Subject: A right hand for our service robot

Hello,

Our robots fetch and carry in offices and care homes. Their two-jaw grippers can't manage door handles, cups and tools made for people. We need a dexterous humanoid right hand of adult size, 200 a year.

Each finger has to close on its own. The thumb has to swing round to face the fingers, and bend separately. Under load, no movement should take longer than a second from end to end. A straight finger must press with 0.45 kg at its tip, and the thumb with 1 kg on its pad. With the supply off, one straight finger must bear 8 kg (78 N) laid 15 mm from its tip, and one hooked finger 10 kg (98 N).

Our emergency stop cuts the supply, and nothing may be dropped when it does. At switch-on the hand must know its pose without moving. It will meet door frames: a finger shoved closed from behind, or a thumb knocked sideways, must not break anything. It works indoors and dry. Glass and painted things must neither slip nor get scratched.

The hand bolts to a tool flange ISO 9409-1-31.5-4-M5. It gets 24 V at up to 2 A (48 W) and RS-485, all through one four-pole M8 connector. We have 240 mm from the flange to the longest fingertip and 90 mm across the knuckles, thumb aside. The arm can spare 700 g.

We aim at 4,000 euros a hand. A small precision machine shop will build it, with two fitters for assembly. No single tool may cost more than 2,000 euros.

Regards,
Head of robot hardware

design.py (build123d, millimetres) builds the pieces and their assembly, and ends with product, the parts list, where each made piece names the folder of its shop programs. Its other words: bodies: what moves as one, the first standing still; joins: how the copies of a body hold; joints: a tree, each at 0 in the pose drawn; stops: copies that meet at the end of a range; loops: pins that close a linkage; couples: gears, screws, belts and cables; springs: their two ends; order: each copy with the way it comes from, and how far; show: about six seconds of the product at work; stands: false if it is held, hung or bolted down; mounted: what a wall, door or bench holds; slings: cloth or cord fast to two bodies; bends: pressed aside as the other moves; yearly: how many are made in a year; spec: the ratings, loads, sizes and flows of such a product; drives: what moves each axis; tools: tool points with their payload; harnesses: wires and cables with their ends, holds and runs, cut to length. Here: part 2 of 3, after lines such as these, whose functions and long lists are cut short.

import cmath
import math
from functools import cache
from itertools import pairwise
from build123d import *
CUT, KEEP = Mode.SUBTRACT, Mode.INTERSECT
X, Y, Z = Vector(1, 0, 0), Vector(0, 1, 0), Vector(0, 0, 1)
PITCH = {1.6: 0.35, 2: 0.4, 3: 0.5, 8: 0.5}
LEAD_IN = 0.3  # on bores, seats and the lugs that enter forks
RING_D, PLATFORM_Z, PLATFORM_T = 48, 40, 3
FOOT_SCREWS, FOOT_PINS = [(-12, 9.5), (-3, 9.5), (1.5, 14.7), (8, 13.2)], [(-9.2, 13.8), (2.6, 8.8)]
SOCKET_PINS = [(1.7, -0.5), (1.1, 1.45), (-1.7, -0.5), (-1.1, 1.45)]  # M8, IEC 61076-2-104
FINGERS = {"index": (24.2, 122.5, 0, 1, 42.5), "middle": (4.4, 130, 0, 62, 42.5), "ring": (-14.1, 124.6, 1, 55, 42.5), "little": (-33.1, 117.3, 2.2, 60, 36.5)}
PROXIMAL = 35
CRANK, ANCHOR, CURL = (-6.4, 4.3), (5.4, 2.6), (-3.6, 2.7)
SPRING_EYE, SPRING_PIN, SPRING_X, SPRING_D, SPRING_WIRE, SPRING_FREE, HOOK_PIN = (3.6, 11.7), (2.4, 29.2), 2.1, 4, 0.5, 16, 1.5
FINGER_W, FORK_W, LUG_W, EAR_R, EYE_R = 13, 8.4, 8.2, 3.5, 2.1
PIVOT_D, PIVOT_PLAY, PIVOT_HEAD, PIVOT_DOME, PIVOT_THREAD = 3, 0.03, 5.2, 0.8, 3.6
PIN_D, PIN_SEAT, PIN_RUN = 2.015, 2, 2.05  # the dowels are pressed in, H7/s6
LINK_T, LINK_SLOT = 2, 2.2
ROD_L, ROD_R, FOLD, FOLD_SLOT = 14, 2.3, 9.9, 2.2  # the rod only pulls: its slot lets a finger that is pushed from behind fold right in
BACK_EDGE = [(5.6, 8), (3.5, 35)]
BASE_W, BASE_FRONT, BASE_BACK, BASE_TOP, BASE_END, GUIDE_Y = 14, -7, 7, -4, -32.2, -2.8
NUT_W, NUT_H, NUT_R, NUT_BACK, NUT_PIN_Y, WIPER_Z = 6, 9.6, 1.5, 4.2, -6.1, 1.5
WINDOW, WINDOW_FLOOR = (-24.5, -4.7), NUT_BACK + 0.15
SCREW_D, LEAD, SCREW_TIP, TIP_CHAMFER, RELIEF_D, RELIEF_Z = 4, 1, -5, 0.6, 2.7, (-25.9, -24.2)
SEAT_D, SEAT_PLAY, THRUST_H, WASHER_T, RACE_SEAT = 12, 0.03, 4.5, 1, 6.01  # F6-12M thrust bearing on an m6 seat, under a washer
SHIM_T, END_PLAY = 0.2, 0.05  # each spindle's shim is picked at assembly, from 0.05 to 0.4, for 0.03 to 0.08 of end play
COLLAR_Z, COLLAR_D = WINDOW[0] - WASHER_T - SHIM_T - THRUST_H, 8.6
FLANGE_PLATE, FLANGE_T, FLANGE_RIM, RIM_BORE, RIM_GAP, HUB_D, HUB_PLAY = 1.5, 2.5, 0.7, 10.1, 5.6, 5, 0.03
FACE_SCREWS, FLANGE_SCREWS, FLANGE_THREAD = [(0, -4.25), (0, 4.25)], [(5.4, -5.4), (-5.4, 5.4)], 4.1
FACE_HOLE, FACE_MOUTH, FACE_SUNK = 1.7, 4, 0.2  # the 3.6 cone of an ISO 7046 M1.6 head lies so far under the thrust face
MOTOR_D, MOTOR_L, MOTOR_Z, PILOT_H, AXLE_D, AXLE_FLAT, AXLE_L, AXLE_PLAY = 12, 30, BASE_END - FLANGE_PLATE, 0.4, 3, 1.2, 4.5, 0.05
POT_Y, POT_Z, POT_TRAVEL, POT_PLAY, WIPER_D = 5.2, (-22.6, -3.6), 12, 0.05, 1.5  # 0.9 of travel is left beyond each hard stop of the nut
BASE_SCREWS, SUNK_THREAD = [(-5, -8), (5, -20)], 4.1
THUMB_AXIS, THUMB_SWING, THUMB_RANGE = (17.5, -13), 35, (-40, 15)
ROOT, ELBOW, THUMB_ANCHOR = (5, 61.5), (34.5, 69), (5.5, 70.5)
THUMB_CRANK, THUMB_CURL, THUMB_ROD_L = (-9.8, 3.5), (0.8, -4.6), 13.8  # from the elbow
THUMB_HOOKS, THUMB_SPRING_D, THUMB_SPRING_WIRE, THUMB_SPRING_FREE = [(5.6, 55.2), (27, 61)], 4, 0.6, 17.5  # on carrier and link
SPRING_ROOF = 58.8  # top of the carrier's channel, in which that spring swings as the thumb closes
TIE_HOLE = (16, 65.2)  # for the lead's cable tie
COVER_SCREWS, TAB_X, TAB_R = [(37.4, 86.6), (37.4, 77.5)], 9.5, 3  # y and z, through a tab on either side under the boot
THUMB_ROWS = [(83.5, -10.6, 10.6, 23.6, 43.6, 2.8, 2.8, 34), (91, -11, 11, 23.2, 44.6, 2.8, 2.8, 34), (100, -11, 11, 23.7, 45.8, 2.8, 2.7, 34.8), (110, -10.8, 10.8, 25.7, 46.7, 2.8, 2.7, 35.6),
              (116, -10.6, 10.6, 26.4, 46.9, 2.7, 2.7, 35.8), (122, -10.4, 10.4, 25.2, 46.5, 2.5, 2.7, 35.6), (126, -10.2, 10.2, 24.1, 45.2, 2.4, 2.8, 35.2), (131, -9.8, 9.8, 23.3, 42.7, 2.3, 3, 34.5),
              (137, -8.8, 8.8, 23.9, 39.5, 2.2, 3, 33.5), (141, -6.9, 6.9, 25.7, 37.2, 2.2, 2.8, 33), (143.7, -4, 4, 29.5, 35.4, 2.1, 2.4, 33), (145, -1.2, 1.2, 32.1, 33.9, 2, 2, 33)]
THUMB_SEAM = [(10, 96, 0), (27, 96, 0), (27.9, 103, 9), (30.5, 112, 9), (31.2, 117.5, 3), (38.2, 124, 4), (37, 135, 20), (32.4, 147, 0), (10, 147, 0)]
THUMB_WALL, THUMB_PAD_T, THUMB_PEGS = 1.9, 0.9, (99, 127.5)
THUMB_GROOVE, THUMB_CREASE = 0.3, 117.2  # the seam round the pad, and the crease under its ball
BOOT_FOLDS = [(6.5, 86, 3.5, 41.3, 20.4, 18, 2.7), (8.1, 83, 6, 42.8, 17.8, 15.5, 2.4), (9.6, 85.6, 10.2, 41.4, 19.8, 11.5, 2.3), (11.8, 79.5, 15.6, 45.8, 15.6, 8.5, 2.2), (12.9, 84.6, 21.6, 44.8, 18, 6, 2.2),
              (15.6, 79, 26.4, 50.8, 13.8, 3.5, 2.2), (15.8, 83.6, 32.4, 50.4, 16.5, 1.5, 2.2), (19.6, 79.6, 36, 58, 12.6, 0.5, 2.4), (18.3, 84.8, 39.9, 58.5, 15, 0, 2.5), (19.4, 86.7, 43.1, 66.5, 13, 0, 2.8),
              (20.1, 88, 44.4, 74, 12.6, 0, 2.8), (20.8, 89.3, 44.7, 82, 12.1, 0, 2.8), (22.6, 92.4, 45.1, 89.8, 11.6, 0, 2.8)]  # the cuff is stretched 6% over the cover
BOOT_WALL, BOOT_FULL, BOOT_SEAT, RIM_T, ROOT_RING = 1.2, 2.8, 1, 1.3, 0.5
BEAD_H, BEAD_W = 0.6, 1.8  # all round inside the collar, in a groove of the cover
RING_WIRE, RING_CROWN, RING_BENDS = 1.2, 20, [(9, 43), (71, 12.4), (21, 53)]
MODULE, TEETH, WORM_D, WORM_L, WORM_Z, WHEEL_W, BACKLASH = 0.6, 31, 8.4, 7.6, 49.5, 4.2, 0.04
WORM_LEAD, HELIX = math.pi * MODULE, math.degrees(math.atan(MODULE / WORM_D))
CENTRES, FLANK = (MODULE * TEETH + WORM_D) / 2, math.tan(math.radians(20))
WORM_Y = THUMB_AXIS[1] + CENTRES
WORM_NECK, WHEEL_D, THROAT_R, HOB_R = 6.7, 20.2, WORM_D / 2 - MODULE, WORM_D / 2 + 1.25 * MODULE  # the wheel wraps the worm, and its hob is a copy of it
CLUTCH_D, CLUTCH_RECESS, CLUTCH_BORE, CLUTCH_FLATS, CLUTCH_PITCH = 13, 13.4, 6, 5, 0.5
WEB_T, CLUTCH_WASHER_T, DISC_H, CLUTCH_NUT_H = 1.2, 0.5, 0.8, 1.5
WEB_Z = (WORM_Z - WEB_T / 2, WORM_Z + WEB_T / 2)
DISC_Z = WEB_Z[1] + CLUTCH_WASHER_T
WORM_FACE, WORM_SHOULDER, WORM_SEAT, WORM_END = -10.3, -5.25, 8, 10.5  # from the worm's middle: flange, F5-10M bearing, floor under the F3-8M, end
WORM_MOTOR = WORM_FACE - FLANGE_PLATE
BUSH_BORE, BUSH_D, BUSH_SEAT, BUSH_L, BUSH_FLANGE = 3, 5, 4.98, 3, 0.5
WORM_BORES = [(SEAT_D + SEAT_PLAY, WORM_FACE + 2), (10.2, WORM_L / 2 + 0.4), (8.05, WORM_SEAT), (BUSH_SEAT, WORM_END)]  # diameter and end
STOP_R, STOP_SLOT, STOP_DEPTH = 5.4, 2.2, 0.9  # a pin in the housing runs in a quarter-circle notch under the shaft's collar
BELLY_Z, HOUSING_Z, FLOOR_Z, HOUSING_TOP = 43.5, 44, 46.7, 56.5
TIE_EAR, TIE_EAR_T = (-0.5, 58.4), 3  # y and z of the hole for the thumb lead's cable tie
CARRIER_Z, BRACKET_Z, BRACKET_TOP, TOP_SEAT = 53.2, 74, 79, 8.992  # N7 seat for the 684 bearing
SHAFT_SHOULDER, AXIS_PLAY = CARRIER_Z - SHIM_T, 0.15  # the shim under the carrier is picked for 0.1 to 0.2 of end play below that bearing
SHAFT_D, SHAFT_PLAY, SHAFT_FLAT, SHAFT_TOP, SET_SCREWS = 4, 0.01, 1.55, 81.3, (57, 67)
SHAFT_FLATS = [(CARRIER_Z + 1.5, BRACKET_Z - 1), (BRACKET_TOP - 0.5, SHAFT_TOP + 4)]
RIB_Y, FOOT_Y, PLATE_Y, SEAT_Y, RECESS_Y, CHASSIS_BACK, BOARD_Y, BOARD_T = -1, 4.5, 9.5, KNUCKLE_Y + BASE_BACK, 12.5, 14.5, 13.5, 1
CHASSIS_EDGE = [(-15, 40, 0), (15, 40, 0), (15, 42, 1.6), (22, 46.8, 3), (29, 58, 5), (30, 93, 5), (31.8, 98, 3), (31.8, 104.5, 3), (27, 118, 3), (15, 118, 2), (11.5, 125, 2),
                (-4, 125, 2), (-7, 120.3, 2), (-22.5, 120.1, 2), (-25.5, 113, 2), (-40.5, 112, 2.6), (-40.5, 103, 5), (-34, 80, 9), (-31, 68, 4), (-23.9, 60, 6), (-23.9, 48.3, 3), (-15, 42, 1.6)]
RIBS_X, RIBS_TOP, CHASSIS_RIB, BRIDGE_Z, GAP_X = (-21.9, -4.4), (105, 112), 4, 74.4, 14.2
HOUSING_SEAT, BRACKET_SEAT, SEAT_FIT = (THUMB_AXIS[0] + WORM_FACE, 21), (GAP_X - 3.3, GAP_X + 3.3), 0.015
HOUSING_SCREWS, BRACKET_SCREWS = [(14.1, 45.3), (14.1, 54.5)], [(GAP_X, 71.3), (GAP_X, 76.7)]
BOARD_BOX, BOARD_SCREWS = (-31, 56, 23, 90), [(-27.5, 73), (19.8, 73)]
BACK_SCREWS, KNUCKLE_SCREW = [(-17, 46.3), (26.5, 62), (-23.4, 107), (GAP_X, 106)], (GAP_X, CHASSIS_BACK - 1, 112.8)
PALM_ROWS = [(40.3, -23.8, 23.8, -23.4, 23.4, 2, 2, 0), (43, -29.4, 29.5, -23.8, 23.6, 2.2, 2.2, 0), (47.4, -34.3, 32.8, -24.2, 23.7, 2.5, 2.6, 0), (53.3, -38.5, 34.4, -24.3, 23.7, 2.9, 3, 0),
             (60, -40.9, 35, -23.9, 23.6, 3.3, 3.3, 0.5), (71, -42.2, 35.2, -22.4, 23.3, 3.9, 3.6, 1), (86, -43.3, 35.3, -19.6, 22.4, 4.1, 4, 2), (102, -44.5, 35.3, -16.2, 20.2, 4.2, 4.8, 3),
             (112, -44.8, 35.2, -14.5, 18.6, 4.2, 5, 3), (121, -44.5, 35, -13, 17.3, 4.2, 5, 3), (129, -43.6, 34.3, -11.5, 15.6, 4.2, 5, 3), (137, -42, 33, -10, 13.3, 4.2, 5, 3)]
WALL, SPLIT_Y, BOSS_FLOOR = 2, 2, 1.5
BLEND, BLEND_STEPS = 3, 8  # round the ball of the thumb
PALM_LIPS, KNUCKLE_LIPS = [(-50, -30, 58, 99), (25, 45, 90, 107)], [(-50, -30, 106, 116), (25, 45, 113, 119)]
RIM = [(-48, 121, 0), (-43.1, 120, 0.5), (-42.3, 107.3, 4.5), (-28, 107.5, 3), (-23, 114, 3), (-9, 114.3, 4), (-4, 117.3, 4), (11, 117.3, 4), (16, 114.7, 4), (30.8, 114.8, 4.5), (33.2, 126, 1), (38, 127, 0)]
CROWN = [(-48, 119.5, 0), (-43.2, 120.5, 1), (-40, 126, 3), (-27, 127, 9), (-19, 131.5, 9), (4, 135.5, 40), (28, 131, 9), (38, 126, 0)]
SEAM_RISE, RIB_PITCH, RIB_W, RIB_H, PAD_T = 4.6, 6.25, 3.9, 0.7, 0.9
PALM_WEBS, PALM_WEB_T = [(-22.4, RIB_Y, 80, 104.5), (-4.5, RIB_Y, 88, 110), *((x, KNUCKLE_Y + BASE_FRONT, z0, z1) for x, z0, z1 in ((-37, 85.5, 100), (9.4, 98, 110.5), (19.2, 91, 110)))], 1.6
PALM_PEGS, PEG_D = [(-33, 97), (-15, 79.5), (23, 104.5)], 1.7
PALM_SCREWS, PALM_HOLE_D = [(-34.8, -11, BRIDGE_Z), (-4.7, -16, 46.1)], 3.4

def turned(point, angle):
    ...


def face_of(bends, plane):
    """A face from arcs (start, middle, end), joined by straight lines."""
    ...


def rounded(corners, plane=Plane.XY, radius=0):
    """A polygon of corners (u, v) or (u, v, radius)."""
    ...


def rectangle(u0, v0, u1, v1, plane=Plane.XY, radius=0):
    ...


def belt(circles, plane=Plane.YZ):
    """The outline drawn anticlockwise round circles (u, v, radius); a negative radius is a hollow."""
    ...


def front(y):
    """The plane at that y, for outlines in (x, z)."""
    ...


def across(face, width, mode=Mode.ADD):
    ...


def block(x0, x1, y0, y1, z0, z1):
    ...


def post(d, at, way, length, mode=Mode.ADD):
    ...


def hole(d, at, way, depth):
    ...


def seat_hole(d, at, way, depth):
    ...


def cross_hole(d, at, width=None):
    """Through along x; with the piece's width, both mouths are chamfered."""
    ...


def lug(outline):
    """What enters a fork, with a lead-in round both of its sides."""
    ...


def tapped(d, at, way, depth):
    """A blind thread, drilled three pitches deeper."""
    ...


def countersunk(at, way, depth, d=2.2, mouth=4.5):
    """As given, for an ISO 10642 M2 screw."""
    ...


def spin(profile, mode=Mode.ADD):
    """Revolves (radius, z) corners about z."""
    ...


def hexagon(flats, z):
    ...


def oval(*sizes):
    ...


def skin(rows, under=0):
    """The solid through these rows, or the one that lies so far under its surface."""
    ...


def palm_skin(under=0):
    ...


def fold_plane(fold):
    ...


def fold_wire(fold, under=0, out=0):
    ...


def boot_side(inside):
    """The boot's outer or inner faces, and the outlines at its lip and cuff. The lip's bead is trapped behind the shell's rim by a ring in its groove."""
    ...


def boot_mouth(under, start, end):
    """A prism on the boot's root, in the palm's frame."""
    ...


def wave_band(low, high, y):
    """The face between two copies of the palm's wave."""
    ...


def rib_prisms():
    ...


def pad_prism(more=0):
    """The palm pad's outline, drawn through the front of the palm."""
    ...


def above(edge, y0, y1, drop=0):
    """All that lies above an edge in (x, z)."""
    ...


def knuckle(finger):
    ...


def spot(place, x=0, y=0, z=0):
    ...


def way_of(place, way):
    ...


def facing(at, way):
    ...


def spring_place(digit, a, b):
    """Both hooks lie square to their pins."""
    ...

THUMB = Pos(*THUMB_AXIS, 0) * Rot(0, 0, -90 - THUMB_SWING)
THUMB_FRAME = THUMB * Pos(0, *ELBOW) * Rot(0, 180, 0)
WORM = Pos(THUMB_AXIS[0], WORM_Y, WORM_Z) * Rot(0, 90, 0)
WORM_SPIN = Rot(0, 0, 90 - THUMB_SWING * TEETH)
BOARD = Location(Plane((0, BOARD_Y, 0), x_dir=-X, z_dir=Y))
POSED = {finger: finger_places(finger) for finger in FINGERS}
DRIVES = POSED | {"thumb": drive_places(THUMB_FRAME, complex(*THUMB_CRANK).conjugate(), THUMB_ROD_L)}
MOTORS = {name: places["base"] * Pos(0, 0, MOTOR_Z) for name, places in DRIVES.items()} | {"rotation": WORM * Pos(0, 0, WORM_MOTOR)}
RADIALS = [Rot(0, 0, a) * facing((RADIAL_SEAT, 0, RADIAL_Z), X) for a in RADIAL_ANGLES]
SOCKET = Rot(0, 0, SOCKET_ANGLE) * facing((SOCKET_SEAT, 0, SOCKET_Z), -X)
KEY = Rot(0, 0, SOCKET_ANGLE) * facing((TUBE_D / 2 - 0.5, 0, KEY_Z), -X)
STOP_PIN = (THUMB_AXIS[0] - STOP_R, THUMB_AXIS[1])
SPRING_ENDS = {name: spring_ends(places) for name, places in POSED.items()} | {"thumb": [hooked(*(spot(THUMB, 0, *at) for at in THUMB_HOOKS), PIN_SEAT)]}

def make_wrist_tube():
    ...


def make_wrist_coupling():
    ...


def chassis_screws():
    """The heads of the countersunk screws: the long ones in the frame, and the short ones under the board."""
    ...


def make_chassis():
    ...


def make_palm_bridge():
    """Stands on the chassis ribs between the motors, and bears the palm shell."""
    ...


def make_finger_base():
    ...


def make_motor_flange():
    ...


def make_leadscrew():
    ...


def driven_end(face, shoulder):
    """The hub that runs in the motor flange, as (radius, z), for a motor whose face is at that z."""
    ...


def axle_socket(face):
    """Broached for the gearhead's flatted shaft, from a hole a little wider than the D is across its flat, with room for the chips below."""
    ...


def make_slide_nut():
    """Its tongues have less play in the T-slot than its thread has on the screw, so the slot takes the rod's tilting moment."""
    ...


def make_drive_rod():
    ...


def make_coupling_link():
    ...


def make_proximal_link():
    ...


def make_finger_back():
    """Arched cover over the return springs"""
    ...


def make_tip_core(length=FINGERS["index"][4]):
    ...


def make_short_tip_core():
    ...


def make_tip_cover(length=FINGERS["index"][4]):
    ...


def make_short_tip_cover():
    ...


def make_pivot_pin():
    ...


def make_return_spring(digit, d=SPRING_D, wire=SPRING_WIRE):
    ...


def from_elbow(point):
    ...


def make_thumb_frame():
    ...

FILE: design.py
def make_thumb_link():
    crank, half, channel = from_elbow(THUMB_CRANK), FORK_W / 2, THUMB_SPRING_D / 2 + 0.3
    with BuildPart() as link:
        across(belt([(*ROOT, 3.7), (*THUMB_HOOKS[1], 2.2), (*from_elbow((-0.6, -5.8)), -2.2), (*ELBOW, EAR_R), (*from_elbow((-4.2, 4.6)), -2.2), (*crank, 2.4)]), FINGER_W)
        for y0, y1, floor in ((-5, 11.5, 50), (28.2, 45, 50), (5, 22, 63.5)):
            extrude(rectangle(-half, y0, half, y1, Plane.XY.offset(floor), 2.2), 30, Z, mode=CUT)
        extrude(rectangle(-LINK_SLOT / 2, 19, LINK_SLOT / 2, 40, Plane.XY.offset(50), LINK_SLOT / 2), 30, Z, mode=CUT)
        for y0, roof in ((5, 61.3), (18.5, 64)):  # the spring's channel
            extrude(rectangle(-channel, y0, channel, 40, Plane.XY.offset(roof), 2.2), 10, -Z, mode=CUT)
        for at, d in ((ROOT, PIVOT_D), (ELBOW, PIVOT_D), (crank, PIN_SEAT), (TIE_HOLE, 3.2)):
            cross_hole(d, at, FINGER_W)
        cross_hole(HOOK_PIN, THUMB_HOOKS[1])
    return link.part


def make_thumb_rod():
    """Has no slot: it pushes too, where the boot is stiffer than the thumb spring."""
    with BuildPart() as rod:
        with BuildSketch():
            SlotCenterPoint((0, -THUMB_ROD_L / 2), (0, 0), 2 * ROD_R)
            with Locations((0, 0), (0, -THUMB_ROD_L)):
                Circle(PIN_RUN / 2, mode=CUT)
        extrude(amount=LINK_T)
    return rod.part


def make_thumb_coupler():
    ends = THUMB_ANCHOR, from_elbow(THUMB_CURL)
    with BuildPart() as link:
        extrude(belt([(*at, EYE_R) for at in ends], Plane.XY), LINK_T, Z)
        for at in ends:
            hole(PIN_RUN, (*at, 0), Z, LINK_T)
    return link.part


def make_thumb_carrier():
    top, channel = BRACKET_Z - 0.6, THUMB_SPRING_D / 2 + 0.3
    with BuildPart() as carrier:
        add(lug(rounded([(-4.5, CARRIER_Z, 0.5), (7.8, CARRIER_Z, 2), (8.5, 60, 3), (8.2, top, 2.5), (-4.5, top, 0.5)], Plane.YZ)))
        post(5.5, (0, 0, top), Z, BRACKET_Z - AXIS_PLAY - top)
        extrude(rectangle(-LINK_SLOT / 2, 65.5, LINK_SLOT / 2, 80, front(3), LINK_SLOT / 2), 7, Y, mode=CUT)
        extrude(rectangle(-channel, 48, channel, SPRING_ROOF, front(3), 1.5), 7, Y, mode=CUT)
        seat_hole(SHAFT_D, (0, 0, CARRIER_Z), Z, 30)
        for at, d in ((ROOT, PIVOT_D), (THUMB_ANCHOR, PIN_SEAT), (THUMB_HOOKS[0], PIN_SEAT)):
            cross_hole(d, at, LUG_W)
        for z in SET_SCREWS:
            hole(3, (0, 0, z), -Y, 5)
    return carrier.part


def make_thumb_shaft():
    r, top, stub, seat, under = (SHAFT_D - SHAFT_PLAY) / 2, SHAFT_TOP, (BUSH_BORE - HUB_PLAY) / 2, (CLUTCH_BORE - HUB_PLAY) / 2, FLOOR_Z + BUSH_FLANGE
    foot, pin = under - BUSH_L, STOP_SLOT / 2
    notch = [(0, -STOP_R, pin), (0, -CLUTCH_D, pin), (CLUTCH_D, 0, pin), (STOP_R, 0, pin), (0, 0, pin + 0.1 - STOP_R)]
    with BuildPart() as shaft:
        spin([(0, foot), (stub - LEAD_IN, foot), (stub, foot + LEAD_IN), (stub, under), (CLUTCH_D / 2, under), (CLUTCH_D / 2, WEB_Z[0]), (seat, WEB_Z[0]),
              (seat, SHAFT_SHOULDER - 0.2), (seat - 0.2, SHAFT_SHOULDER), (r, SHAFT_SHOULDER), (r, top - LEAD_IN), (r - LEAD_IN, top), (0, top)])
        extrude(belt(notch, Plane.XY.offset(under)), STOP_DEPTH, Z, mode=CUT)
        for z0, z1 in SHAFT_FLATS:
            add(block(-3, 3, -3, -SHAFT_FLAT, z0, z1), mode=CUT)
        for y in (CLUTCH_FLATS / 2, -CLUTCH_FLATS / 2 - 1):
            add(block(-3, 3, y, y + 1, WEB_Z[1] - 0.2, SHAFT_SHOULDER), mode=CUT)
    return shaft.part


def make_clutch_washer():
    """Keyed on the shaft's two flats, so a slipping wheel cannot turn the spring and the nut."""
    with BuildPart() as washer:
        with BuildSketch():
            Circle(CLUTCH_D / 2)
        extrude(amount=CLUTCH_WASHER_T)
        with BuildSketch():
            Circle(CLUTCH_BORE / 2 + 0.05)
            Rectangle(CLUTCH_D, CLUTCH_FLATS + 0.1, mode=KEEP)
        extrude(amount=CLUTCH_WASHER_T, mode=CUT)
    return washer.part


def throat_rise(z):
    """How much further out the teeth lie at that height over the wheel's middle."""
    return HOB_R - math.sqrt(HOB_R**2 - z**2)


def tooth_gap(z):
    """The section of one gap of the wheel at that height: what the worm's thread sweeps there as the two roll together."""
    pitch_r, deepest = MODULE * TEETH / 2, HOB_R - throat_rise(z)

    def contact(side, v):
        """The point of the flank that the thread touches at v from the worm's axis."""
        r = math.hypot(v, z)
        along = side * (WORM_LEAD / 4 + BACKLASH / 2 - (r - WORM_D / 2) * FLANK) + MODULE / 2 * math.atan2(z, v)
        touch = (v - WORM_D / 2) / (side * FLANK * v / r + MODULE / 2 * z / r**2)
        return complex(CENTRES - v, touch) * cmath.rect(1, math.pi / TEETH + (along - touch) / pitch_r)

    right, left = ([contact(side, v) for v in (THROAT_R - 0.1, (THROAT_R + deepest) / 2, deepest)] for side in (-1, 1))
    root = [(cmath.rect(CENTRES - deepest, cmath.phase(5 * a[-1] + b[-1])),) * 3 for a, b in ((right, left), (left, right))]
    return face_of([tuple(right), *root, tuple(left[::-1])], Plane.XY.offset(z)).outer_wire()


def make_worm_wheel():
    half = WHEEL_W / 2
    upper = [(WHEEL_D / 2, half), (CLUTCH_RECESS / 2, half), (CLUTCH_RECESS / 2, WEB_T / 2), (CLUTCH_BORE / 2 + 0.2, WEB_T / 2), (CLUTCH_BORE / 2, WEB_T / 2 - 0.2)]
    gap = Solid.make_loft([tooth_gap((half + 0.05) * k / 3) for k in range(-3, 4)])
    with BuildPart() as wheel:
        spin([*upper, *((r, -z) for r, z in upper[::-1])])
        Torus(CENTRES, THROAT_R, mode=CUT)
        add([Rot(0, 0, 360 * tooth / TEETH) * gap for tooth in range(TEETH)], mode=CUT)
    return wheel.part


def make_worm():
    tip, root, end, stub = WORM_D / 2 + MODULE, WORM_D / 2 - 1.25 * MODULE, WORM_L / 2, (BUSH_BORE - HUB_PLAY) / 2
    gap = [(r, side * (WORM_LEAD / 4 + (r - WORM_D / 2) * FLANK)) for r, side in ((root, -1), (tip + 0.1, -1), (tip + 0.1, 1), (root, 1))]
    groove = Solid.sweep(rounded(gap, Plane.XZ), Edge.make_helix(WORM_LEAD, WORM_LEAD, WORM_D / 2), is_frenet=True)
    with BuildPart() as worm:
        spin([*driven_end(WORM_MOTOR, WORM_SHOULDER), (WORM_NECK / 2, WORM_SHOULDER), (WORM_NECK / 2, -end), (tip, -end), (tip, end), (stub, end), (stub, WORM_END - LEAD_IN), (stub - LEAD_IN, WORM_END), (0, WORM_END)])
        for turn in range(-3, 3):
            add(Pos(0, 0, turn * WORM_LEAD) * groove, mode=CUT)
        axle_socket(WORM_MOTOR)
    return worm.part


def make_worm_housing():
    (x, y), (lug_x, lug_y, _), (face, side), (ear_y, ear_z) = THUMB_AXIS, PALM_SCREWS[1], HOUSING_SEAT, TIE_EAR
    end, near = x + WORM_END, WORM_Y + BASE_FRONT
    barrel = [(face, near), (end - 3, near), (end, WORM_Y - 4), (end, WORM_Y + 4.3), (side, PLATE_Y - 1.5, 2.2), (side, SEAT_Y), (face, SEAT_Y)]
    floor = [(lug_x - 2.3, lug_y), (x - 6, lug_y, 2), (x - 2, y - 4.9, 4), (x + 4.9, y - 4.9, 4.9), (x + 4.9, near, 2.2), (end - 3, near), (end - 3, WORM_Y), (face, WORM_Y), (face, -10.8, 2.2), (lug_x - 2.3, -10.8)]
    with BuildPart() as housing:
        extrude(rounded(barrel, Plane.XY.offset(HOUSING_Z)), HOUSING_TOP - HOUSING_Z, Z)
        extrude(rounded(floor, Plane.XY.offset(HOUSING_Z)), 4, Z)
        add(block(face, side, near, SEAT_Y, BELLY_Z, HOUSING_Z))
        add(block(side, x + 4.9, near, WORM_Y + 4.3, BELLY_Z, HOUSING_Z))
        add(block(face, face + 5.5, near, SEAT_Y, WORM_Z - BASE_W / 2, HOUSING_Z))
        add(block(face, face + TIE_EAR_T, ear_y - 3.2, ear_y + 3.2, HOUSING_TOP, ear_z + 3))
        # Steps clear the boot's lip and the shell below, and the index motor's lead above
        add(block(face, end, y - 6, y - 2, HOUSING_Z, HOUSING_Z + 0.7), mode=CUT)
        add(block(end - 3, end, y, SEAT_Y, HOUSING_Z, HOUSING_Z + 0.7), mode=CUT)
        add(block(end - 1.7, end, y, SEAT_Y, HOUSING_Z, HOUSING_Z + 2), mode=CUT)
        add(block(x + 4.9, end, y, SEAT_Y, HOUSING_TOP - 1.4, HOUSING_TOP), mode=CUT)
        hole(WHEEL_D + 0.8, (x, y, FLOOR_Z), Z, 20)
        seat_hole(BUSH_SEAT, (x, y, FLOOR_Z), -Z, 5)
        seat_hole(PIN_SEAT, (*STOP_PIN, FLOOR_Z), -Z, 5)
        for (_, start), (d, stop) in pairwise([(0, WORM_FACE), *WORM_BORES]):
            seat_hole(d, (x + start, WORM_Y, WORM_Z), X, stop - start)
        for at in FLANGE_SCREWS:
            tapped(1.6, spot(WORM, *at, WORM_FACE), X, FLANGE_THREAD)
        for at_x, at_z in HOUSING_SCREWS:
            tapped(2, (at_x, SEAT_Y, at_z), -Y, SUNK_THREAD)
        hole(1.6, PALM_SCREWS[1], Y, 6)
        seat_hole(3, (face, *TIE_EAR), X, TIE_EAR_T)
    return housing.part


def make_thumb_bracket():
    (x, y), (left, right) = THUMB_AXIS, BRACKET_SEAT
    with BuildPart() as bracket:
        extrude(rounded([(x - 6, y - 6, 5.9), (x + 6, y - 6, 5.9), (x + 6, y + 5, 3), (right, y + 10, 3), (right, SEAT_Y), (left, SEAT_Y), (left, y + 8, 3), (x - 6, y + 4, 3)], Plane.XY.offset(BRACKET_Z)), BRACKET_TOP - BRACKET_Z, Z)
        add(block(left, right, SEAT_Y - 7.5, SEAT_Y, BRACKET_Z - 5, BRACKET_Z))
        seat_hole(TOP_SEAT, (x, y, BRACKET_Z), Z, 4)
        hole(6.5, (x, y, BRACKET_Z), Z, 6)
        for at_x, at_z in BRACKET_SCREWS:
            tapped(2, (at_x, SEAT_Y, at_z), -Y, SUNK_THREAD)
    return bracket.part


def thumb_pad_prism(more=0):
    outline = rounded(THUMB_SEAM, Plane.YZ.offset(-20))
    return Solid.extrude(Face(outline.outer_wire().offset_2d(more)) if more else outline, X * 40)


@cache
def thumb_skin(under=0):
    return skin(THUMB_ROWS, under)


@cache
def thumb_room():
    return skin([(THUMB_ROWS[0][0] - 2, *THUMB_ROWS[0][1:]), *THUMB_ROWS[1:-2]], THUMB_WALL)


def make_thumb_cover():
    """Seated on the frame's front and back, and screwed to both of its sides; it stands clear of the motor."""
    y, half, cuff = ELBOW[0], BASE_W / 2 + 0.05, fold_plane(BOOT_FOLDS[-1])
    (tab_y, high), (_, low) = COVER_SCREWS
    frame_top, motor_top, room = ELBOW[1] - BASE_END, ELBOW[1] - MOTOR_Z + MOTOR_L, MOTOR_D / 2 + 0.4
    seats = [block(x, x + 4, 20, 50, 92, frame_top) for x in (-half, half - 4)]
    tabs = Solid.extrude(rectangle(tab_y - TAB_R, low - TAB_R, tab_y + TAB_R, high + TAB_R + 4, Plane.YZ.offset(-TAB_X), TAB_R), X * 2 * TAB_X)
    with BuildPart() as cover:
        add(thumb_skin())
        add(thumb_pad_prism(THUMB_GROOVE) - thumb_skin(THUMB_PAD_T), mode=CUT)
        add(thumb_room() - seats, mode=CUT)
        add(tabs)
        add(block(-half, half, y - half, y + half, 70, frame_top + 0.1), mode=CUT)
        extrude(rectangle(-half - 0.2, y - half - 0.2, half + 0.2, y + half + 0.2, Plane.XY.offset(frame_top), 1.7), FLANGE_PLATE + 1.9, Z, mode=CUT)
        hole(2 * room, (0, y, frame_top), Z, motor_top - 0.4 - frame_top)
        add(Solid.make_cone(room, room - 0.7, 0.7, Plane((0, y, motor_top - 0.4))), mode=CUT)
        add(Solid.extrude(rectangle(-15, -15, 15, 15, cuff.offset(-BEAD_W)), cuff.z_dir * (BEAD_W - 0.3)) - thumb_skin(BEAD_H), mode=CUT)
        extrude(rectangle(-1.5, 80, 1.5, 87.5, front(y), 1), 15, -Y, mode=CUT)  # room for the rod
        for side in (-1, 1):
            for at in COVER_SCREWS:
                countersunk((side * TAB_X, *at), -side * X, 4)
                hole(4.5, (side * TAB_X, *at), side * X, 2)
        for z in THUMB_PEGS:
            hole(PEG_D + 0.1, (0, y, z), -Y, 15)
    return cover.part


def thumb_crease():
    return block(-12, 12, 20, 33, THUMB_CREASE - THUMB_GROOVE, THUMB_CREASE + THUMB_GROOVE) - thumb_skin(0.2)


def make_thumb_pad():
    with BuildPart() as pad:
        add(thumb_skin())
        add(thumb_pad_prism(), mode=KEEP)
        add(thumb_skin(THUMB_PAD_T), mode=CUT)
        add(thumb_crease(), mode=CUT)
        add(thumb_pegs())
    return pad.part


def make_thumb_boot():
    (outer, rims), (inner, mouths) = boot_side(False), boot_side(True)
    with BuildPart() as boot:
        add(Solid(Shell(outer + inner + [Face(rim, [mouth]) for rim, mouth in zip(rims, mouths)])))
    return boot.part


def ring_arcs():
    """One half of the boot ring, as (start, middle, end) of each bend."""
    arcs, at, heading = [], -RING_CROWN * 1j, 0
    for angle, radius in RING_BENDS:
        centre = at + turned((0, radius), heading)
        arcs.append([centre - turned((0, radius), heading + angle * t) for t in (0, 0.5, 1)])
        at, heading = arcs[-1][-1], heading + angle
    return arcs


def make_boot_ring():
    path = Wire([Edge.make_three_point_arc(*((side * p.real, p.imag) for p in arc)) for side in (-1, 1) for arc in ring_arcs()])
    with BuildPart() as ring:
        with BuildSketch(Plane(path @ 0, z_dir=path % 0)):
            Circle(RING_WIRE / 2)
        sweep(path=path)
    return ring.part


# Shells


def blend(a, b, crease):
    """A hollow blend along the crease between two bodies, which fades into them, and ends short of the boot."""
    sections, sides = [], [body.faces().sort_by(SortBy.AREA)[-1] for body in (a, b)]
    flip = (crease @ 0).X > (crease @ 1).X
    for k in range(BLEND_STEPS + 1):
        at = crease @ abs(flip - 0.02 - 0.66 * k / BLEND_STEPS)
        m, n = (side.normal_at(at) for side in sides)
        up, reach = (m + n).normalized(), BLEND * (0.25 + 0.75 * math.sin(math.pi * k / BLEND_STEPS) ** 0.5)
        p, q = (at + (v - u * u.dot(v)).normalized() * reach - up * 0.1 for u, v in ((m, n), (n, m)))
        hollow = Edge.make_bezier(p, (p + q + at * 4) / 6, q)
        sections.append(Wire([hollow, Edge.make_line(q, at - up), Edge.make_line(at - up, p)]))
    return Solid.make_loft(sections)


@cache
def whole_shell():
    """The palm's wall with the ball of the thumb and the boot's seat, before it is parted."""
    root = BOOT_FOLDS[0]
    foot = fold_plane(root).offset(-15.5)
    mound, mound_room = (THUMB * Solid.make_loft([oval(-20.5 + under, 29.6 - under, -23.5 + under, 20.5 - under, 3.5, 3, -10, foot), fold_wire(root, rim, out)]) for under, rim, out in ((0, -1.1, 0.4), (2.3, -0.05, -RIM_T - 0.1)))
    with BuildPart() as shell:
        add(palm_skin())
        add(mound)
        creases = shell.edges(Select.NEW)
        fillet(creases.sort_by(Axis.Z)[-1], BLEND)
        add(blend(palm_skin(), mound, creases.sort_by(Axis.Y)[0]))
        add(palm_skin(WALL) - boot_mouth(-1.8, -RIM_T - 0.2, 20), mode=CUT)
        add(mound_room, mode=CUT)
        add(boot_mouth(BOOT_SEAT, -2.5, 1), mode=CUT)
        add(boot_mouth(-0.2, 0, 20), mode=CUT)
        hole(42.4, (0, 0, PLATFORM_Z - 1), Z, 3.5)
        hole(MOTOR_D + 0.7, spot(MOTORS["little"], z=-MOTOR_L), way_of(MOTORS["little"], Z), 6)
        add(above(CROWN, SPLIT_Y, 30), mode=CUT)
        add(above(RIM, -30, SPLIT_Y), mode=CUT)
    return shell.part


def before_parting(play=0):
    return block(-60, 60, -60, SPLIT_Y + play, 30, 150)


def thumb_strip(play=0):
    """The wall behind the thumb, which belongs to the back shell."""
    return block(30.6 + play, 70, -70, 10, 20, 84 - play)


def peg(x, y, z):
    """Locates a silicone pad while its adhesive cures"""
    return Pos(x, y, z) * Solid.revolve(rounded([(0, 0), (PEG_D / 2, 0), (PEG_D / 2, 1), (PEG_D / 2 - LEAD_IN, 1.3), (0, 1.3)]), 360, Axis.Y)


def depth_at(body, x, z):
    """The y of a body's front."""
    return min(point.Y for point, _ in body.find_intersection_points(Axis((x, -60, z), Y)))


def palm_pegs():
    return [peg(x, depth_at(palm_skin(PAD_T / 2), x, z), z) for x, z in PALM_PEGS]


def thumb_pegs():
    return [peg(0, depth_at(thumb_skin(), 0, z) + 0.6, z) for z in THUMB_PEGS]


def parting_lips(spans, play=0):
    """Lips of the front half that enter the back shell's rebate"""
    lips = []
    for x0, x1, z0, z1 in spans:
        lip = palm_skin(WALL / 2 + 0.05 - play) & block(x0, x1, SPLIT_Y - 1.5, SPLIT_Y + 1.5 + play, z0 - play, z1 + play)
        lips.append(lip if play else lip - palm_skin(WALL + 0.3))
    return lips


def make_palm_shell():
    wall = whole_shell()
    with BuildPart() as shell:
        add(wall)
        add(before_parting(), mode=KEEP)
        add(thumb_strip(), mode=CUT)
        extrude(wave_band(SEAM_RISE, 50, -40), 60, Y, mode=CUT)
        add(parting_lips(PALM_LIPS))
        sill = Solid.revolve(rectangle(17.6, PALM_ROWS[0][0], 23, BELLY_Z - 0.3, Plane.XZ), 68, Axis.Z)  # stiffens the strip under the boot
        add(Rot(0, 0, -64) * sill - boot_mouth(0.1, -3.6, 9))
        add((pad_prism(1.5) & palm_skin(1.6)) - palm_skin(WALL + PAD_T) - boot_mouth(-1.8, -12, 9))
        add([block(x - PALM_WEB_T / 2, x + PALM_WEB_T / 2, -30, y, z0, z1) & palm_skin(1.4) for x, y, z0, z1 in PALM_WEBS])
        add(pad_prism(0.1) - palm_skin(PAD_T), mode=CUT)
        add([Solid.make_cylinder(PEG_D / 2 + 0.05, 20, Plane((x, -8, z), z_dir=-Y)) for x, z in PALM_PEGS], mode=CUT)
        for x, y, z in PALM_SCREWS:
            add(Solid.make_cylinder(2.8, 15, Plane((x, y, z), z_dir=-Y)) & palm_skin(1.4))
            hole(1.8, (x, y, z), -Y, 2)
            hole(PALM_HOLE_D, (x, y - 1.5, z), -Y, 15)
    return shell.part

def make_knuckle_cover():
    wall, (x, _, z) = whole_shell(), KNUCKLE_SCREW
    with BuildPart() as deck:
        add(above(RIM, -30, PLATE_Y, 2.4))
        add(block(x - 2.5, x + 2.5, 0, PLATE_Y, z - 2.4, z + 5))
        add(above(RIM, -31, PLATE_Y + 1, 0.7), mode=CUT)
        add(block(-39, 27, -30, PLATE_Y, 100, 130), mode=KEEP)
        add(palm_skin(1.4), mode=KEEP)
        for finger in FINGERS:
            add(knuckle(finger) * block(-BASE_W / 2 - 0.3, BASE_W / 2 + 0.3, -10.2, 10, -30, 10), mode=CUT)
        hole(1.75, (x, PLATE_Y, z), -Y, 7.5)
    with BuildPart() as cover:
        add(wall)
        add(before_parting(), mode=KEEP)
        extrude(wave_band(SEAM_RISE + 0.2, 50, -40), 60, Y, mode=KEEP)
        add(deck.part)
        add(parting_lips(KNUCKLE_LIPS))
    return cover.part


def make_back_shell():
    wall = whole_shell()
    with BuildPart() as shell:
        add(wall)
        add(before_parting(0.15) - thumb_strip(0.15), mode=CUT)
        add(parting_lips(PALM_LIPS + KNUCKLE_LIPS, 0.15), mode=CUT)
        extrude(Face(rounded(CHASSIS_EDGE, front(SEAT_Y)).outer_wire().offset_2d(0.15)), CHASSIS_BACK + 0.15 - SEAT_Y, Y, mode=CUT)
        for x, z in BACK_SCREWS:
            add(Solid.make_cylinder(3.1, 15, Plane((x, CHASSIS_BACK, z), z_dir=Y)) & palm_skin(1.4))
            hole(2.3, (x, CHASSIS_BACK, z), Y, BOSS_FLOOR)
            hole(4.2, (x, CHASSIS_BACK + BOSS_FLOOR, z), Y, 15)
    return shell.part


def pad_ribs():
    """The ribs as they stand on the palm, rooted in the pad."""
    layer = (palm_skin(-RIB_H) & block(-50, 40, -30, -7, 62, 115)) - palm_skin(PAD_T / 2)
    ribs = [(layer & prism).solid() for prism in rib_prisms()]
    return [rib.fillet(0.5, min(rib.faces().sort_by(SortBy.AREA)[-2:], key=lambda f: f.center(CenterOf.MASS).Y).edges()) for rib in ribs]


def make_palm_pad():
    with BuildPart() as pad:
        add(pad_prism() & palm_skin())
        add(palm_skin(PAD_T), mode=CUT)
        add(pad_ribs() + palm_pegs())
        hole(PALM_HOLE_D, PALM_SCREWS[0], -Y, 15)
    return pad.part


def board_edge():
    x0, z0, x1, z1 = BOARD_BOX
    return [(x0 + 1, z0), (x1 - 1, z0), (x1, z0 + 1), (x1, z1 - 1), (x1 - 1, z1), (x0 + 1, z1), (x0, z1 - 1), (x0, z0 + 1)]


def plug_nets(name, sensor=False):
    """The nets of a socket on the board, from pin 1."""
    motor, pot = [f"{name.upper()}_M{k}" for k in (1, 2)], ["+3V3", f"{name.upper()}_POS", "GND"]
    return pot if sensor else {"supply": ["RS485_B", "RS485_A", "GND", "+24V"], "thumb": motor + pot}.get(name, motor)


def make_control_board():
    with BuildPart() as board:
        extrude(rounded([(-x, z) for x, z in board_edge()]), BOARD_T, Z)
        for x, z in BOARD_SCREWS:
            hole(2.2, (-x, z, 0), Z, BOARD_T)
    return board.part


# Bought parts


def make_screw(d, length, head, key):
    """head: its outline as (radius, z), from the shank outward."""
    top = head[-1][1]
    with BuildPart() as screw:
        spin([(0, -length), (0.38 * d, -length), (d / 2, 0.12 * d - length), *head, (0, top)])
        extrude(hexagon(key, top), 0.5 * d, -Z, mode=CUT)
    return screw.part


def make_cap_screw(d, length):
    r, key = {1.6: (1.5, 1.5), 2: (1.9, 1.5), 3: (2.75, 2.5)}[d]
    return make_screw(d, length, [(d / 2, 0), (r, 0), (r, 0.9 * d), (r - 0.08 * d, d)], key)


def make_sunk_screw(length):
    return make_screw(2, length, [(1, -1.24), (2.24, 0)], 1.3)


def make_dowel(d, length):
    r, c = d / 2, d / 10
    with BuildPart() as pin:
        spin([(0, 0), (r - c, 0), (r, c), (r, length - c), (r - c, length), (0, length)])
    return pin.part


def make_ring(bore, outside, width):
    with BuildPart() as ring:
        spin([(bore / 2, 0), (outside / 2, 0), (outside / 2, width), (bore / 2, width)])
    return ring.part


def make_bush():
    """Its flange bears on z = 0."""
    with BuildPart() as bush:
        spin([(BUSH_BORE / 2, BUSH_FLANGE - BUSH_L), (BUSH_D / 2, BUSH_FLANGE - BUSH_L), (BUSH_D / 2, 0), (3.5, 0), (3.5, BUSH_FLANGE), (BUSH_BORE / 2, BUSH_FLANGE)])
    return bush.part


def make_disc_spring():
    """DIN 2093 A 12.5 as fitted: 12.5 x 6.2 x 0.7."""
    with BuildPart() as disc:
        spin([(3.1, DISC_H - 0.7), (5.85, 0), (6.25, 0), (6.25, 0.7), (3.5, DISC_H), (3.1, DISC_H)])
    return disc.part


def make_clutch_nut():
    with BuildPart() as nut:
        extrude(hexagon(8, 0), CLUTCH_NUT_H, Z)
        Hole(CLUTCH_BORE / 2)
    return nut.part


def make_gearmotor():
    r, pilot, bore = MOTOR_D / 2, (HUB_D - HUB_PLAY) / 2, AXLE_D / 2 + 0.02
    with BuildPart() as motor:
        spin([(0, -MOTOR_L), (r - 0.5, -MOTOR_L), (r, 0.5 - MOTOR_L), (r, -13.2), (r - 0.2, -13), (r, -12.8), (r, 0), (pilot, 0), (pilot, PILOT_H), (bore, PILOT_H), (bore, -2), (0, -2)])
        for at in FACE_SCREWS:
            hole(1.6, (*at, 0), -Z, 2.8)
    return motor.part


def make_motor_shaft():
    with BuildPart() as shaft:
        spin([(0, -2), (AXLE_D / 2, -2), (AXLE_D / 2, AXLE_L - LEAD_IN), (AXLE_D / 2 - LEAD_IN, AXLE_L), (0, AXLE_L)])
        add(block(-2, 2, -2, -AXLE_FLAT, PILOT_H, AXLE_L), mode=CUT)
    return shaft.part


def make_slide_pot():
    middle, reach = sum(POT_Z) / 2, (POT_TRAVEL + WIPER_D) / 2
    with BuildPart() as pot:
        add(block(-NUT_W / 2, NUT_W / 2, POT_Y, BASE_BACK, *POT_Z))
        add(block(-0.8, 0.8, POT_Y, POT_Y + 1, middle - reach, middle + reach), mode=CUT)
    return pot.part


def make_pot_wiper():
    with BuildPart() as wiper:
        post(WIPER_D, (0, POT_Y + 0.95, WIPER_Z), -Y, 3.1)
    return wiper.part


def make_rotary_pot():
    with BuildPart() as pot:
        extrude(rounded([(-5.5, -5.5, 4), (5.5, -5.5, 4), (5.5, 6), (-5.5, 6)]), 2.1, Z)
        Hole(3.05)
    return pot.part


def make_pot_rotor():
    with BuildPart() as rotor:
        add(make_ring(SHAFT_D, 6, 2.1))
        add(block(-1.5, 1.5, -2.2, -SHAFT_FLAT, 0, 2.1))
    return rotor.part


def make_socket():
    """M8 panel connector, IEC 61076-2-104; its flange bears on z = 0."""
    with BuildPart() as socket:
        extrude(hexagon(10, 0), 2.5, -Z)
        post(8, (0, 0, -10), Z, 15)
        hole(5.6, (0, 0, -10), Z, 6.5)
        for at in SOCKET_PINS:
            post(1, (*at, -9), Z, 6)
    return socket.part


if __name__ == "__main__":
    fingers, drives = list(POSED.values()), list(DRIVES.values())
    flat = Location(Plane.YZ.offset(-LINK_T / 2))
    pivots = [f["proximal"] * Pos(0, 0, z) for z in (0, PROXIMAL) for f in fingers] + [THUMB * Pos(0, *at) for at in (ROOT, ELBOW)]
    back_lean = math.degrees(math.atan2(BACK_EDGE[0][0] - BACK_EDGE[1][0], BACK_EDGE[1][1] - BACK_EDGE[0][1]))
    back_place = Pos(0, 0, PROXIMAL) * Rot(back_lean, 0, 0) * Pos(0, EAR_R, -24)
    spring_places = {digit: [spring_place(digit, a, b) for a, b in ends] for digit, ends in SPRING_ENDS.items()}
    shaft_places = [*list(MOTORS.values())[:5], MOTORS["rotation"] * WORM_SPIN]

    def dowel_at(place, at, length):
        return place * facing((-length / 2, *at), X)

    base, leadscrew, nut, rod, coupler = make_finger_base(), make_leadscrew(), make_slide_nut(), make_drive_rod(), make_coupling_link()
    proximal, finger_back, core, tip_cover, pivot_pin = make_proximal_link(), make_finger_back(), make_tip_core(), make_tip_cover(), make_pivot_pin()
    motor, motor_shaft, slide_pot, wiper = make_gearmotor(), make_motor_shaft(), make_slide_pot(), make_pot_wiper()
    flange, washer, bush = make_motor_flange(), make_ring(4.3, SEAT_D, WASHER_T), make_bush()
    thrust_seat, thrust_race = make_ring(6.2, SEAT_D, THRUST_H / 2), make_ring(6, SEAT_D - 0.2, THRUST_H / 2)
    stub_pin, short_pin, long_pin, spring_pin = make_dowel(PIN_D, 6), make_dowel(PIN_D, 8), make_dowel(PIN_D, 12), make_ring(0.9, 1.58, 12)
    eye_pin, shim, small_shim = make_ring(0.9, 1.58, 8), make_ring(6, SEAT_D, SHIM_T), make_ring(SHAFT_D, 8, SHIM_T)
    index_spring, middle_spring, ring_spring, little_spring = map(make_return_spring, FINGERS)
    face_screw = make_screw(1.6, 4, [(0.8, -1), (1.5, -0.3), (1.5, 0)], 0.9)
    pivot_screw = make_screw(1.6, 3, [(0.8, 0), (2.25, 0), (2.25, 0.4), (2, 0.6)], 0.9)
    sunk_screw, small_screw, radial_screw, foot_screw = make_sunk_screw(6), make_cap_screw(2, 5), make_cap_screw(3, 5), make_cap_screw(3, 8)
    bridge_screw, fine_screw, long_sunk_screw = make_cap_screw(2, 10), make_cap_screw(1.6, 5), make_sunk_screw(8)

    assembly = Compound(children=[
        Pos() * make_wrist_tube(),  # Wrist tube-1
        Pos() * make_wrist_coupling(),  # Wrist coupling-1
        *[seat * radial_screw for seat in RADIALS],  # Wrist screw
        SOCKET * make_socket(),  # Socket-1
        KEY * stub_pin,  # Key pin-1
        *[Pos(*at, PLATFORM_Z - 2.5) * stub_pin for at in FOOT_PINS],  # Foot pin
        Pos() * make_chassis(),  # Chassis-1
        *[facing((*at, PLATFORM_Z - PLATFORM_T), -Z) * foot_screw for at in FOOT_SCREWS],  # Foot screw
        *[facing(at, Y) * long_sunk_screw for at in chassis_screws()[0]],  # Long sunk screw
        *[THUMB * facing((side * TAB_X, *at), side * X) * sunk_screw for side in (-1, 1) for at in COVER_SCREWS],  # Sunk screw
        *[facing(at, Y) * sunk_screw for at in chassis_screws()[1]],  # Sunk screw
        Pos() * make_palm_bridge(),  # Palm bridge-1
        *[facing((x, -7, BRIDGE_Z), -Y) * bridge_screw for x in RIBS_X],  # Bridge screw
        *[f["base"] * base for f in fingers],  # Finger base
        *[place * motor for place in MOTORS.values()],  # Gearmotor
        *[place * motor_shaft for place in shaft_places],  # Gearmotor shaft
        *[place * flange for place in MOTORS.values()],  # Motor flange
        *[place * Pos(*at, FLANGE_T - FACE_SUNK) * face_screw for place in MOTORS.values() for at in FACE_SCREWS],  # Face screw
        *[place * facing((*at, 0), -Z) * fine_screw for place in MOTORS.values() for at in FLANGE_SCREWS],  # Flange screw
        *[d["base"] * Pos(0, 0, WINDOW[0] - WASHER_T) * washer for d in drives],  # Thrust washer
        *[d["base"] * Pos(0, 0, COLLAR_Z + THRUST_H) * shim for d in drives],  # Shim
        *[d["base"] * Pos(0, 0, COLLAR_Z + THRUST_H / 2) * thrust_seat for d in drives],  # Thrust bearing seat
        *[d["base"] * Pos(0, 0, COLLAR_Z) * thrust_race for d in drives],  # Thrust bearing race
        *[d["base"] * leadscrew for d in drives],  # Leadscrew
        *[d["nut"] * nut for d in drives],  # Slide nut
        *[d["base"] * slide_pot for d in drives],  # Slide potentiometer
        *[d["nut"] * wiper for d in drives],  # Potentiometer wiper
        *[f["rod"] * flat * rod for f in fingers],  # Drive rod
        DRIVES["thumb"]["rod"] * flat * make_thumb_rod(),  # Thumb rod-1
        *[f["coupler"] * flat * coupler for f in fingers],  # Coupling link
        *[f["proximal"] * proximal for f in fingers],  # Proximal link
        *[f["proximal"] * back_place * finger_back for f in fingers],  # Finger back
        *[POSED[name]["tip"] * core for name in ("index", "middle", "ring")],  # Tip core
        POSED["little"]["tip"] * make_short_tip_core(),  # Short tip core-1
        *[POSED[name]["tip"] * tip_cover for name in ("index", "middle", "ring")],  # Tip cover
        POSED["little"]["tip"] * make_short_tip_cover(),  # Short tip cover-1
        *[place * index_spring for place in spring_places["index"]],  # Index spring
        *[place * middle_spring for place in spring_places["middle"]],  # Middle spring
        *[place * ring_spring for place in spring_places["ring"]],  # Ring finger spring
        *[place * little_spring for place in spring_places["little"]],  # Little spring
        spring_places["thumb"][0] * make_return_spring("thumb", THUMB_SPRING_D, THUMB_SPRING_WIRE),  # Thumb spring-1
        *[place * facing((-FINGER_W / 2, 0, 0), -X) * pivot_pin for place in pivots],  # Pivot pin
        *[place * facing((FINGER_W / 2, 0, 0), X) * pivot_screw for place in pivots],  # Pivot screw
        *[dowel_at(d["nut"], (NUT_PIN_Y, 0), NUT_W) * stub_pin for d in drives],  # Clevis pin
        *[dowel_at(f["base"], ANCHOR, 8) * short_pin for f in fingers],  # Anchor pin
        *[dowel_at(THUMB, at, 8) * short_pin for at in (THUMB_ANCHOR, from_elbow(THUMB_CURL), THUMB_HOOKS[0])],  # Anchor pin
        *[dowel_at(f["proximal"], CRANK, 12) * long_pin for f in fingers],  # Crank pin
        dowel_at(THUMB, from_elbow(THUMB_CRANK), 12) * long_pin,  # Crank pin-5
        *[dowel_at(f["tip"], CURL, 8) * short_pin for f in fingers],  # Curl pin
        *[dowel_at(f["proximal"], SPRING_PIN, 12) * spring_pin for f in fingers],  # Hook pin
        dowel_at(THUMB, THUMB_HOOKS[1], 12) * spring_pin,  # Hook pin-5
        *[dowel_at(f["coupler"], SPRING_EYE, 8) * eye_pin for f in fingers],  # Eye pin
        Pos() * make_worm_housing(),  # Worm housing-1
        WORM * WORM_SPIN * make_worm(),  # Worm-1
        THUMB * Pos(0, 0, WORM_Z) * make_worm_wheel(),  # Worm wheel-1
        THUMB * Pos(0, 0, WEB_Z[1]) * make_clutch_washer(),  # Clutch washer-1
        THUMB * Pos(0, 0, DISC_Z) * make_disc_spring(),  # Disc spring-1
        THUMB * Pos(0, 0, DISC_Z + DISC_H) * make_clutch_nut(),  # Clutch nut-1
        Pos(*STOP_PIN, HOUSING_Z) * make_dowel(PIN_D, 4),  # Stop pin-1
        WORM * Pos(0, 0, WORM_MOTOR + FLANGE_T) * make_ring(5.2, 10, 2),  # Worm bearing seat-1
        WORM * Pos(0, 0, WORM_SHOULDER - 2) * make_ring(HUB_D, 9.8, 2),  # Worm bearing race-1
        WORM * Pos(0, 0, WORM_L / 2) * make_ring(BUSH_BORE, 7.8, 1.75),  # End bearing race-1
        WORM * Pos(0, 0, WORM_L / 2 + 1.75) * make_ring(3.2, 8, 1.75),  # End bearing seat-1
        *[place * small_shim for place in (WORM * Pos(0, 0, WORM_SEAT - BUSH_FLANGE - SHIM_T), THUMB * Pos(0, 0, SHAFT_SHOULDER))],  # Small shim
        *[place * bush for place in (WORM * facing((0, 0, WORM_SEAT), -Z), Pos(*THUMB_AXIS, FLOOR_Z))],  # Bush
        THUMB * Pos(0, 0, BRACKET_Z) * make_ring(5.7, 9, 4),  # Top bearing outer-1
        THUMB * Pos(0, 0, BRACKET_Z) * make_ring(4, 5.6, 4),  # Top bearing inner-1
        THUMB * make_thumb_shaft(),  # Thumb shaft-1
        THUMB * make_thumb_carrier(),  # Thumb carrier-1
        *[THUMB * facing((0, -SHAFT_FLAT - 3, z), -Y) * make_screw(3, 3, [(1.5, 0)], 1.5) for z in SET_SCREWS],  # Set screw
        Pos() * make_thumb_bracket(),  # Thumb bracket-1
        Pos(*THUMB_AXIS, BRACKET_TOP) * make_rotary_pot(),  # Rotary potentiometer-1
        THUMB * Pos(0, 0, BRACKET_TOP) * make_pot_rotor(),  # Potentiometer rotor-1
        THUMB * make_thumb_link(),  # Thumb link-1
        THUMB * flat * make_thumb_coupler(),  # Thumb coupler-1
        THUMB_FRAME * make_thumb_frame(),  # Thumb frame-1
        THUMB * make_thumb_cover(),  # Thumb cover-1
        THUMB * make_thumb_pad(),  # Thumb pad-1
        THUMB * make_thumb_boot(),  # Thumb boot-1
        THUMB * Location(fold_plane(BOOT_FOLDS[0]).offset(-0.9)) * make_boot_ring(),  # Boot ring-1
        BOARD * make_control_board(),  # Control board-1
        *[facing((x, BOARD_Y + BOARD_T, z), Y) * small_screw for x, z in BOARD_SCREWS],  # Board screw
        Pos() * make_palm_shell(),  # Palm shell-1
        Pos() * make_palm_pad(),  # Palm pad-1
        *[facing((x, y - 1.5, z), -Y) * fine_screw for x, y, z in PALM_SCREWS],  # Palm screw
        Pos() * make_knuckle_cover(),  # Knuckle cover-1
        facing(KNUCKLE_SCREW, Y) * make_screw(2.2, 9.5, [(1.1, 0), (2.1, 0), (2.1, 1.06), (1.4, 1.83)], 1.5),  # Knuckle screw-1
        Pos() * make_back_shell(),  # Back shell-1
        *[facing((x, CHASSIS_BACK + BOSS_FLOOR, z), Y) * small_screw for x, z in BACK_SCREWS],  # Back screw
    ])


def made(folder, material, finish, **more):
    return {"folder": folder, "material": material, "finish": finish, **more}


def bought(name, material, finish, grams, **more):
    return {"bought": name, "material": material, "finish": finish, "grams": grams, **more}


def thread(male, d, pitch, z0, z1, places=((0, 0),)):
    return [{"male": male, "d": d, "pitch": pitch, "from": [*at, z0], "to": [*at, z1]} for at in places]


def numbered(n, *names):
    return [f"{name}-{n}" for name in names]


def pair(n, name):
    return [f"{name}-{2 * n - 1}", f"{name}-{2 * n}"]


def hinge(name, on, moves, place, at=(0, 0), axis=X, **more):
    return {"name": name, "type": "hinge", "on": on, "moves": moves, "at": spot(place, 0, *at), "axis": way_of(place, axis), **more}


def pinned(a, b, place, at):
    return {"between": [a, b], "at": spot(place, 0, *at), "axis": way_of(place, X)}


def put(copies, way=None, travel=20, place=Pos(), **more):
    step = {"put": [copies] if isinstance(copies, str) else copies, **more}
    return step if way is None else step | {"from": way_of(place, way), "travel": travel}


ALLOY, STRONG_ALLOY, BRONZE = "aluminium 6061-T6", "aluminium 7075-T6", "phosphor bronze"
STAINLESS, HARD_STAINLESS, STRIP, TOUGH_STEEL = "stainless steel 303", "stainless steel 420", "stainless spring steel 301", "alloy steel 42CrMo4"
PAINT, SOFT, ANODISED = "#3a3e47 paint", "#383c45 rubber", "#343841 anodised aluminium"
GEARMOTOR = "coreless DC gear motor 12 mm, 12 V, 6 ohms, 35:1, 850 rpm idle, 37 mN m at 700 rpm and 0.37 A rated, 70 mN m for 2 s, two M1.6 face holes, 3 mm D shaft"
SLIDE_POT, ROTARY_POT = "linear potentiometer 10k, 12 mm travel, 6 x 19 x 1.8", "rotary position potentiometer 10k, hollow rotor for a 4 mm D shaft"
CORES = {"index": "Tip core-1", "middle": "Tip core-2", "ring": "Tip core-3", "little": "Short tip core-1"}
COVERS = {"index": "Tip cover-1", "middle": "Tip cover-2", "ring": "Tip cover-3", "little": "Short tip cover-1"}
SPRINGS = {"index": "Index spring", "middle": "Middle spring", "ring": "Ring finger spring", "little": "Little spring"}  # eight copies of one spring, listed apart since each pair is drawn at its own stretch

pieces = {name: made(name.lower().replace(" ", "_"), material, finish) for material, finish, names in [
    (ALLOY, ANODISED, ["Wrist tube", "Palm bridge", "Worm housing", "Thumb bracket"]),
    (STRONG_ALLOY, ANODISED, ["Chassis", "Finger base", "Proximal link", "Tip core", "Short tip core", "Thumb carrier", "Thumb link", "Thumb frame"]),
    (STAINLESS, "stainless steel", ["Wrist coupling"]),
    (HARD_STAINLESS, "stainless steel", ["Pivot pin"]),
    (TOUGH_STEEL, "blackened steel", ["Leadscrew", "Worm", "Thumb shaft"]),
    (STRIP, "blackened steel", ["Drive rod", "Thumb rod", "Coupling link", "Thumb coupler", "Clutch washer"]),
    (STRIP, "stainless steel", ["Boot ring"]),
    (BRONZE, "bronze", ["Slide nut", "Motor flange", "Worm wheel"]),
    ("PA12", PAINT, ["Palm shell", "Knuckle cover", "Back shell", "Thumb cover", "Finger back"]),
    ("silicone", SOFT, ["Tip cover", "Short tip cover", "Palm pad", "Thumb pad", "Thumb boot"]),
    ("FR4", "green plastic", ["Control board"]),
    ("spring steel", "spring steel", [*SPRINGS.values(), "Thumb spring"]),
] for name in names}
pieces["Leadscrew"]["threads"] = thread(True, SCREW_D, LEAD, RELIEF_Z[1], SCREW_TIP - TIP_CHAMFER)
pieces["Thumb shaft"]["threads"] = thread(True, CLUTCH_BORE, CLUTCH_PITCH, DISC_Z + 0.3, SHAFT_SHOULDER)
pieces["Slide nut"]["threads"] = thread(False, SCREW_D, LEAD, -NUT_H / 2, NUT_H / 2)
pieces["Thumb boot"]["flexible"] = pieces["Boot ring"]["flexible"] = True  # the boot is 20 Shore A, the other silicone pieces 60
pieces |= {name: {"bought": size, "finish": "blackened steel" if name in ("Palm screw", "Back screw") else "stainless steel"} for name, size in {
    "Wrist screw": "ISO4762 M3x5", "Foot screw": "ISO4762 M3x8", "Flange screw": "ISO4762 M1.6x5", "Board screw": "ISO4762 M2x5", "Back screw": "ISO4762 M2x5",
    "Bridge screw": "ISO4762 M2x10", "Palm screw": "ISO4762 M1.6x5", "Sunk screw": "ISO10642 M2x6", "Long sunk screw": "ISO10642 M2x8", "Set screw": "ISO4026 M3x3", "Knuckle screw": "TAPPING 2.2x9.5",
    "Top bearing outer": "BEARING 684", "Top bearing inner": "BEARING 684",
}.items()}
# The links are of full-hard strip, about 41 HRC, and turn greased on dowels of 60 HRC.
pieces |= {name: bought(f"hardened oversize dowel pin {PIN_D} x {length}", "bearing steel 100Cr6", "steel", 0.025 * length) for name, length in {
    "Clevis pin": 6, "Key pin": 6, "Foot pin": 6, "Stop pin": 4, "Anchor pin": 8, "Curl pin": 8, "Crank pin": 12,
}.items()}
pieces |= {f"{name} {ring}": bought(f"thrust ball bearing {size}", "steel", "steel", grams) for name, size, grams in [
    ("Thrust bearing", "F6-12M 6 x 12 x 4.5, 1590 N static", 1), ("Worm bearing", "F5-10M 5 x 10 x 4, 830 N static", 0.6), ("End bearing", "F3-8M 3 x 8 x 3.5, 590 N static", 0.4),
] for ring in ("seat", "race")}
pieces |= {
    "Pivot screw": bought("wafer-head screw M1.6x3 with locking patch", "stainless steel", "stainless steel", 0.11, threads=thread(True, 1.6, PITCH[1.6], 0, -3)),
    "Hook pin": bought("spring pin ISO 8752 1.5 x 12", "spring steel", "blackened steel", 0.11),
    "Eye pin": bought("spring pin ISO 8752 1.5 x 8", "spring steel", "blackened steel", 0.07),
    "Gearmotor": bought(GEARMOTOR, "steel", "nickel", 16, threads=thread(False, 1.6, PITCH[1.6], 0, -2.8, FACE_SCREWS)),
    "Gearmotor shaft": bought(GEARMOTOR, "steel", "steel", 0.4),
    "Face screw": bought("countersunk screw ISO 7046 M1.6x4 with locking patch", "stainless steel", "stainless steel", 0.07, threads=thread(True, 1.6, PITCH[1.6], -1, -4)),
    "Thrust washer": bought("hardened washer ISO 7093 4.3 x 12 x 1", "steel", "steel", 0.77),
    "Shim": bought("shim ring DIN 988 6 x 12 x 0.2, picked from a set in steps of 0.05", "steel", "steel", 0.13),
    "Small shim": bought("shim ring DIN 988 4 x 8 x 0.2, picked from a set in steps of 0.05", "steel", "steel", 0.06),
    "Disc spring": bought("disc spring DIN 2093 A 12.5, 12.5 x 6.2 x 0.7, free height 1.0", "spring steel", "blackened steel", 0.5),
    "Clutch nut": bought("thin nut M6 x 0.5, 8 across flats, 1.5 high", "steel", "steel", 0.33, threads=thread(False, CLUTCH_BORE, CLUTCH_PITCH, 0, CLUTCH_NUT_H)),
    "Bush": bought("oil-filled flanged bush 3 x 5 x 3, flange 7 x 0.5", "sintered bronze", "bronze", 0.3),
    "Slide potentiometer": bought(SLIDE_POT, "plastic", "black plastic", 0.4),
    "Potentiometer wiper": bought(SLIDE_POT, "plastic", "white plastic", 0.01),
    "Rotary potentiometer": bought(ROTARY_POT, "plastic", "black plastic", 0.35),
    "Potentiometer rotor": bought(ROTARY_POT, "plastic", "white plastic", 0.05),
    "Socket": bought("M8 panel connector, 4 poles, 30 V 4 A, screw-in, with leads", "brass", "nickel", 4, threads=thread(True, 8, 0.5, 0, 5)),
}

bodies, joins, joints, loops, couples, springs, powered, tools, order = {"palm": ["Chassis-1"]}, [], [], [], [], [], [], [], []

for n, (name, place) in enumerate(MOTORS.items(), 1):
    order.append({"group": f"{name} motor", "steps": [put(numbered(n, "Gearmotor", "Gearmotor shaft")), put(f"Motor flange-{n}", Z, 8, place), put(pair(n, "Face screw"), Z, 8, place)]})
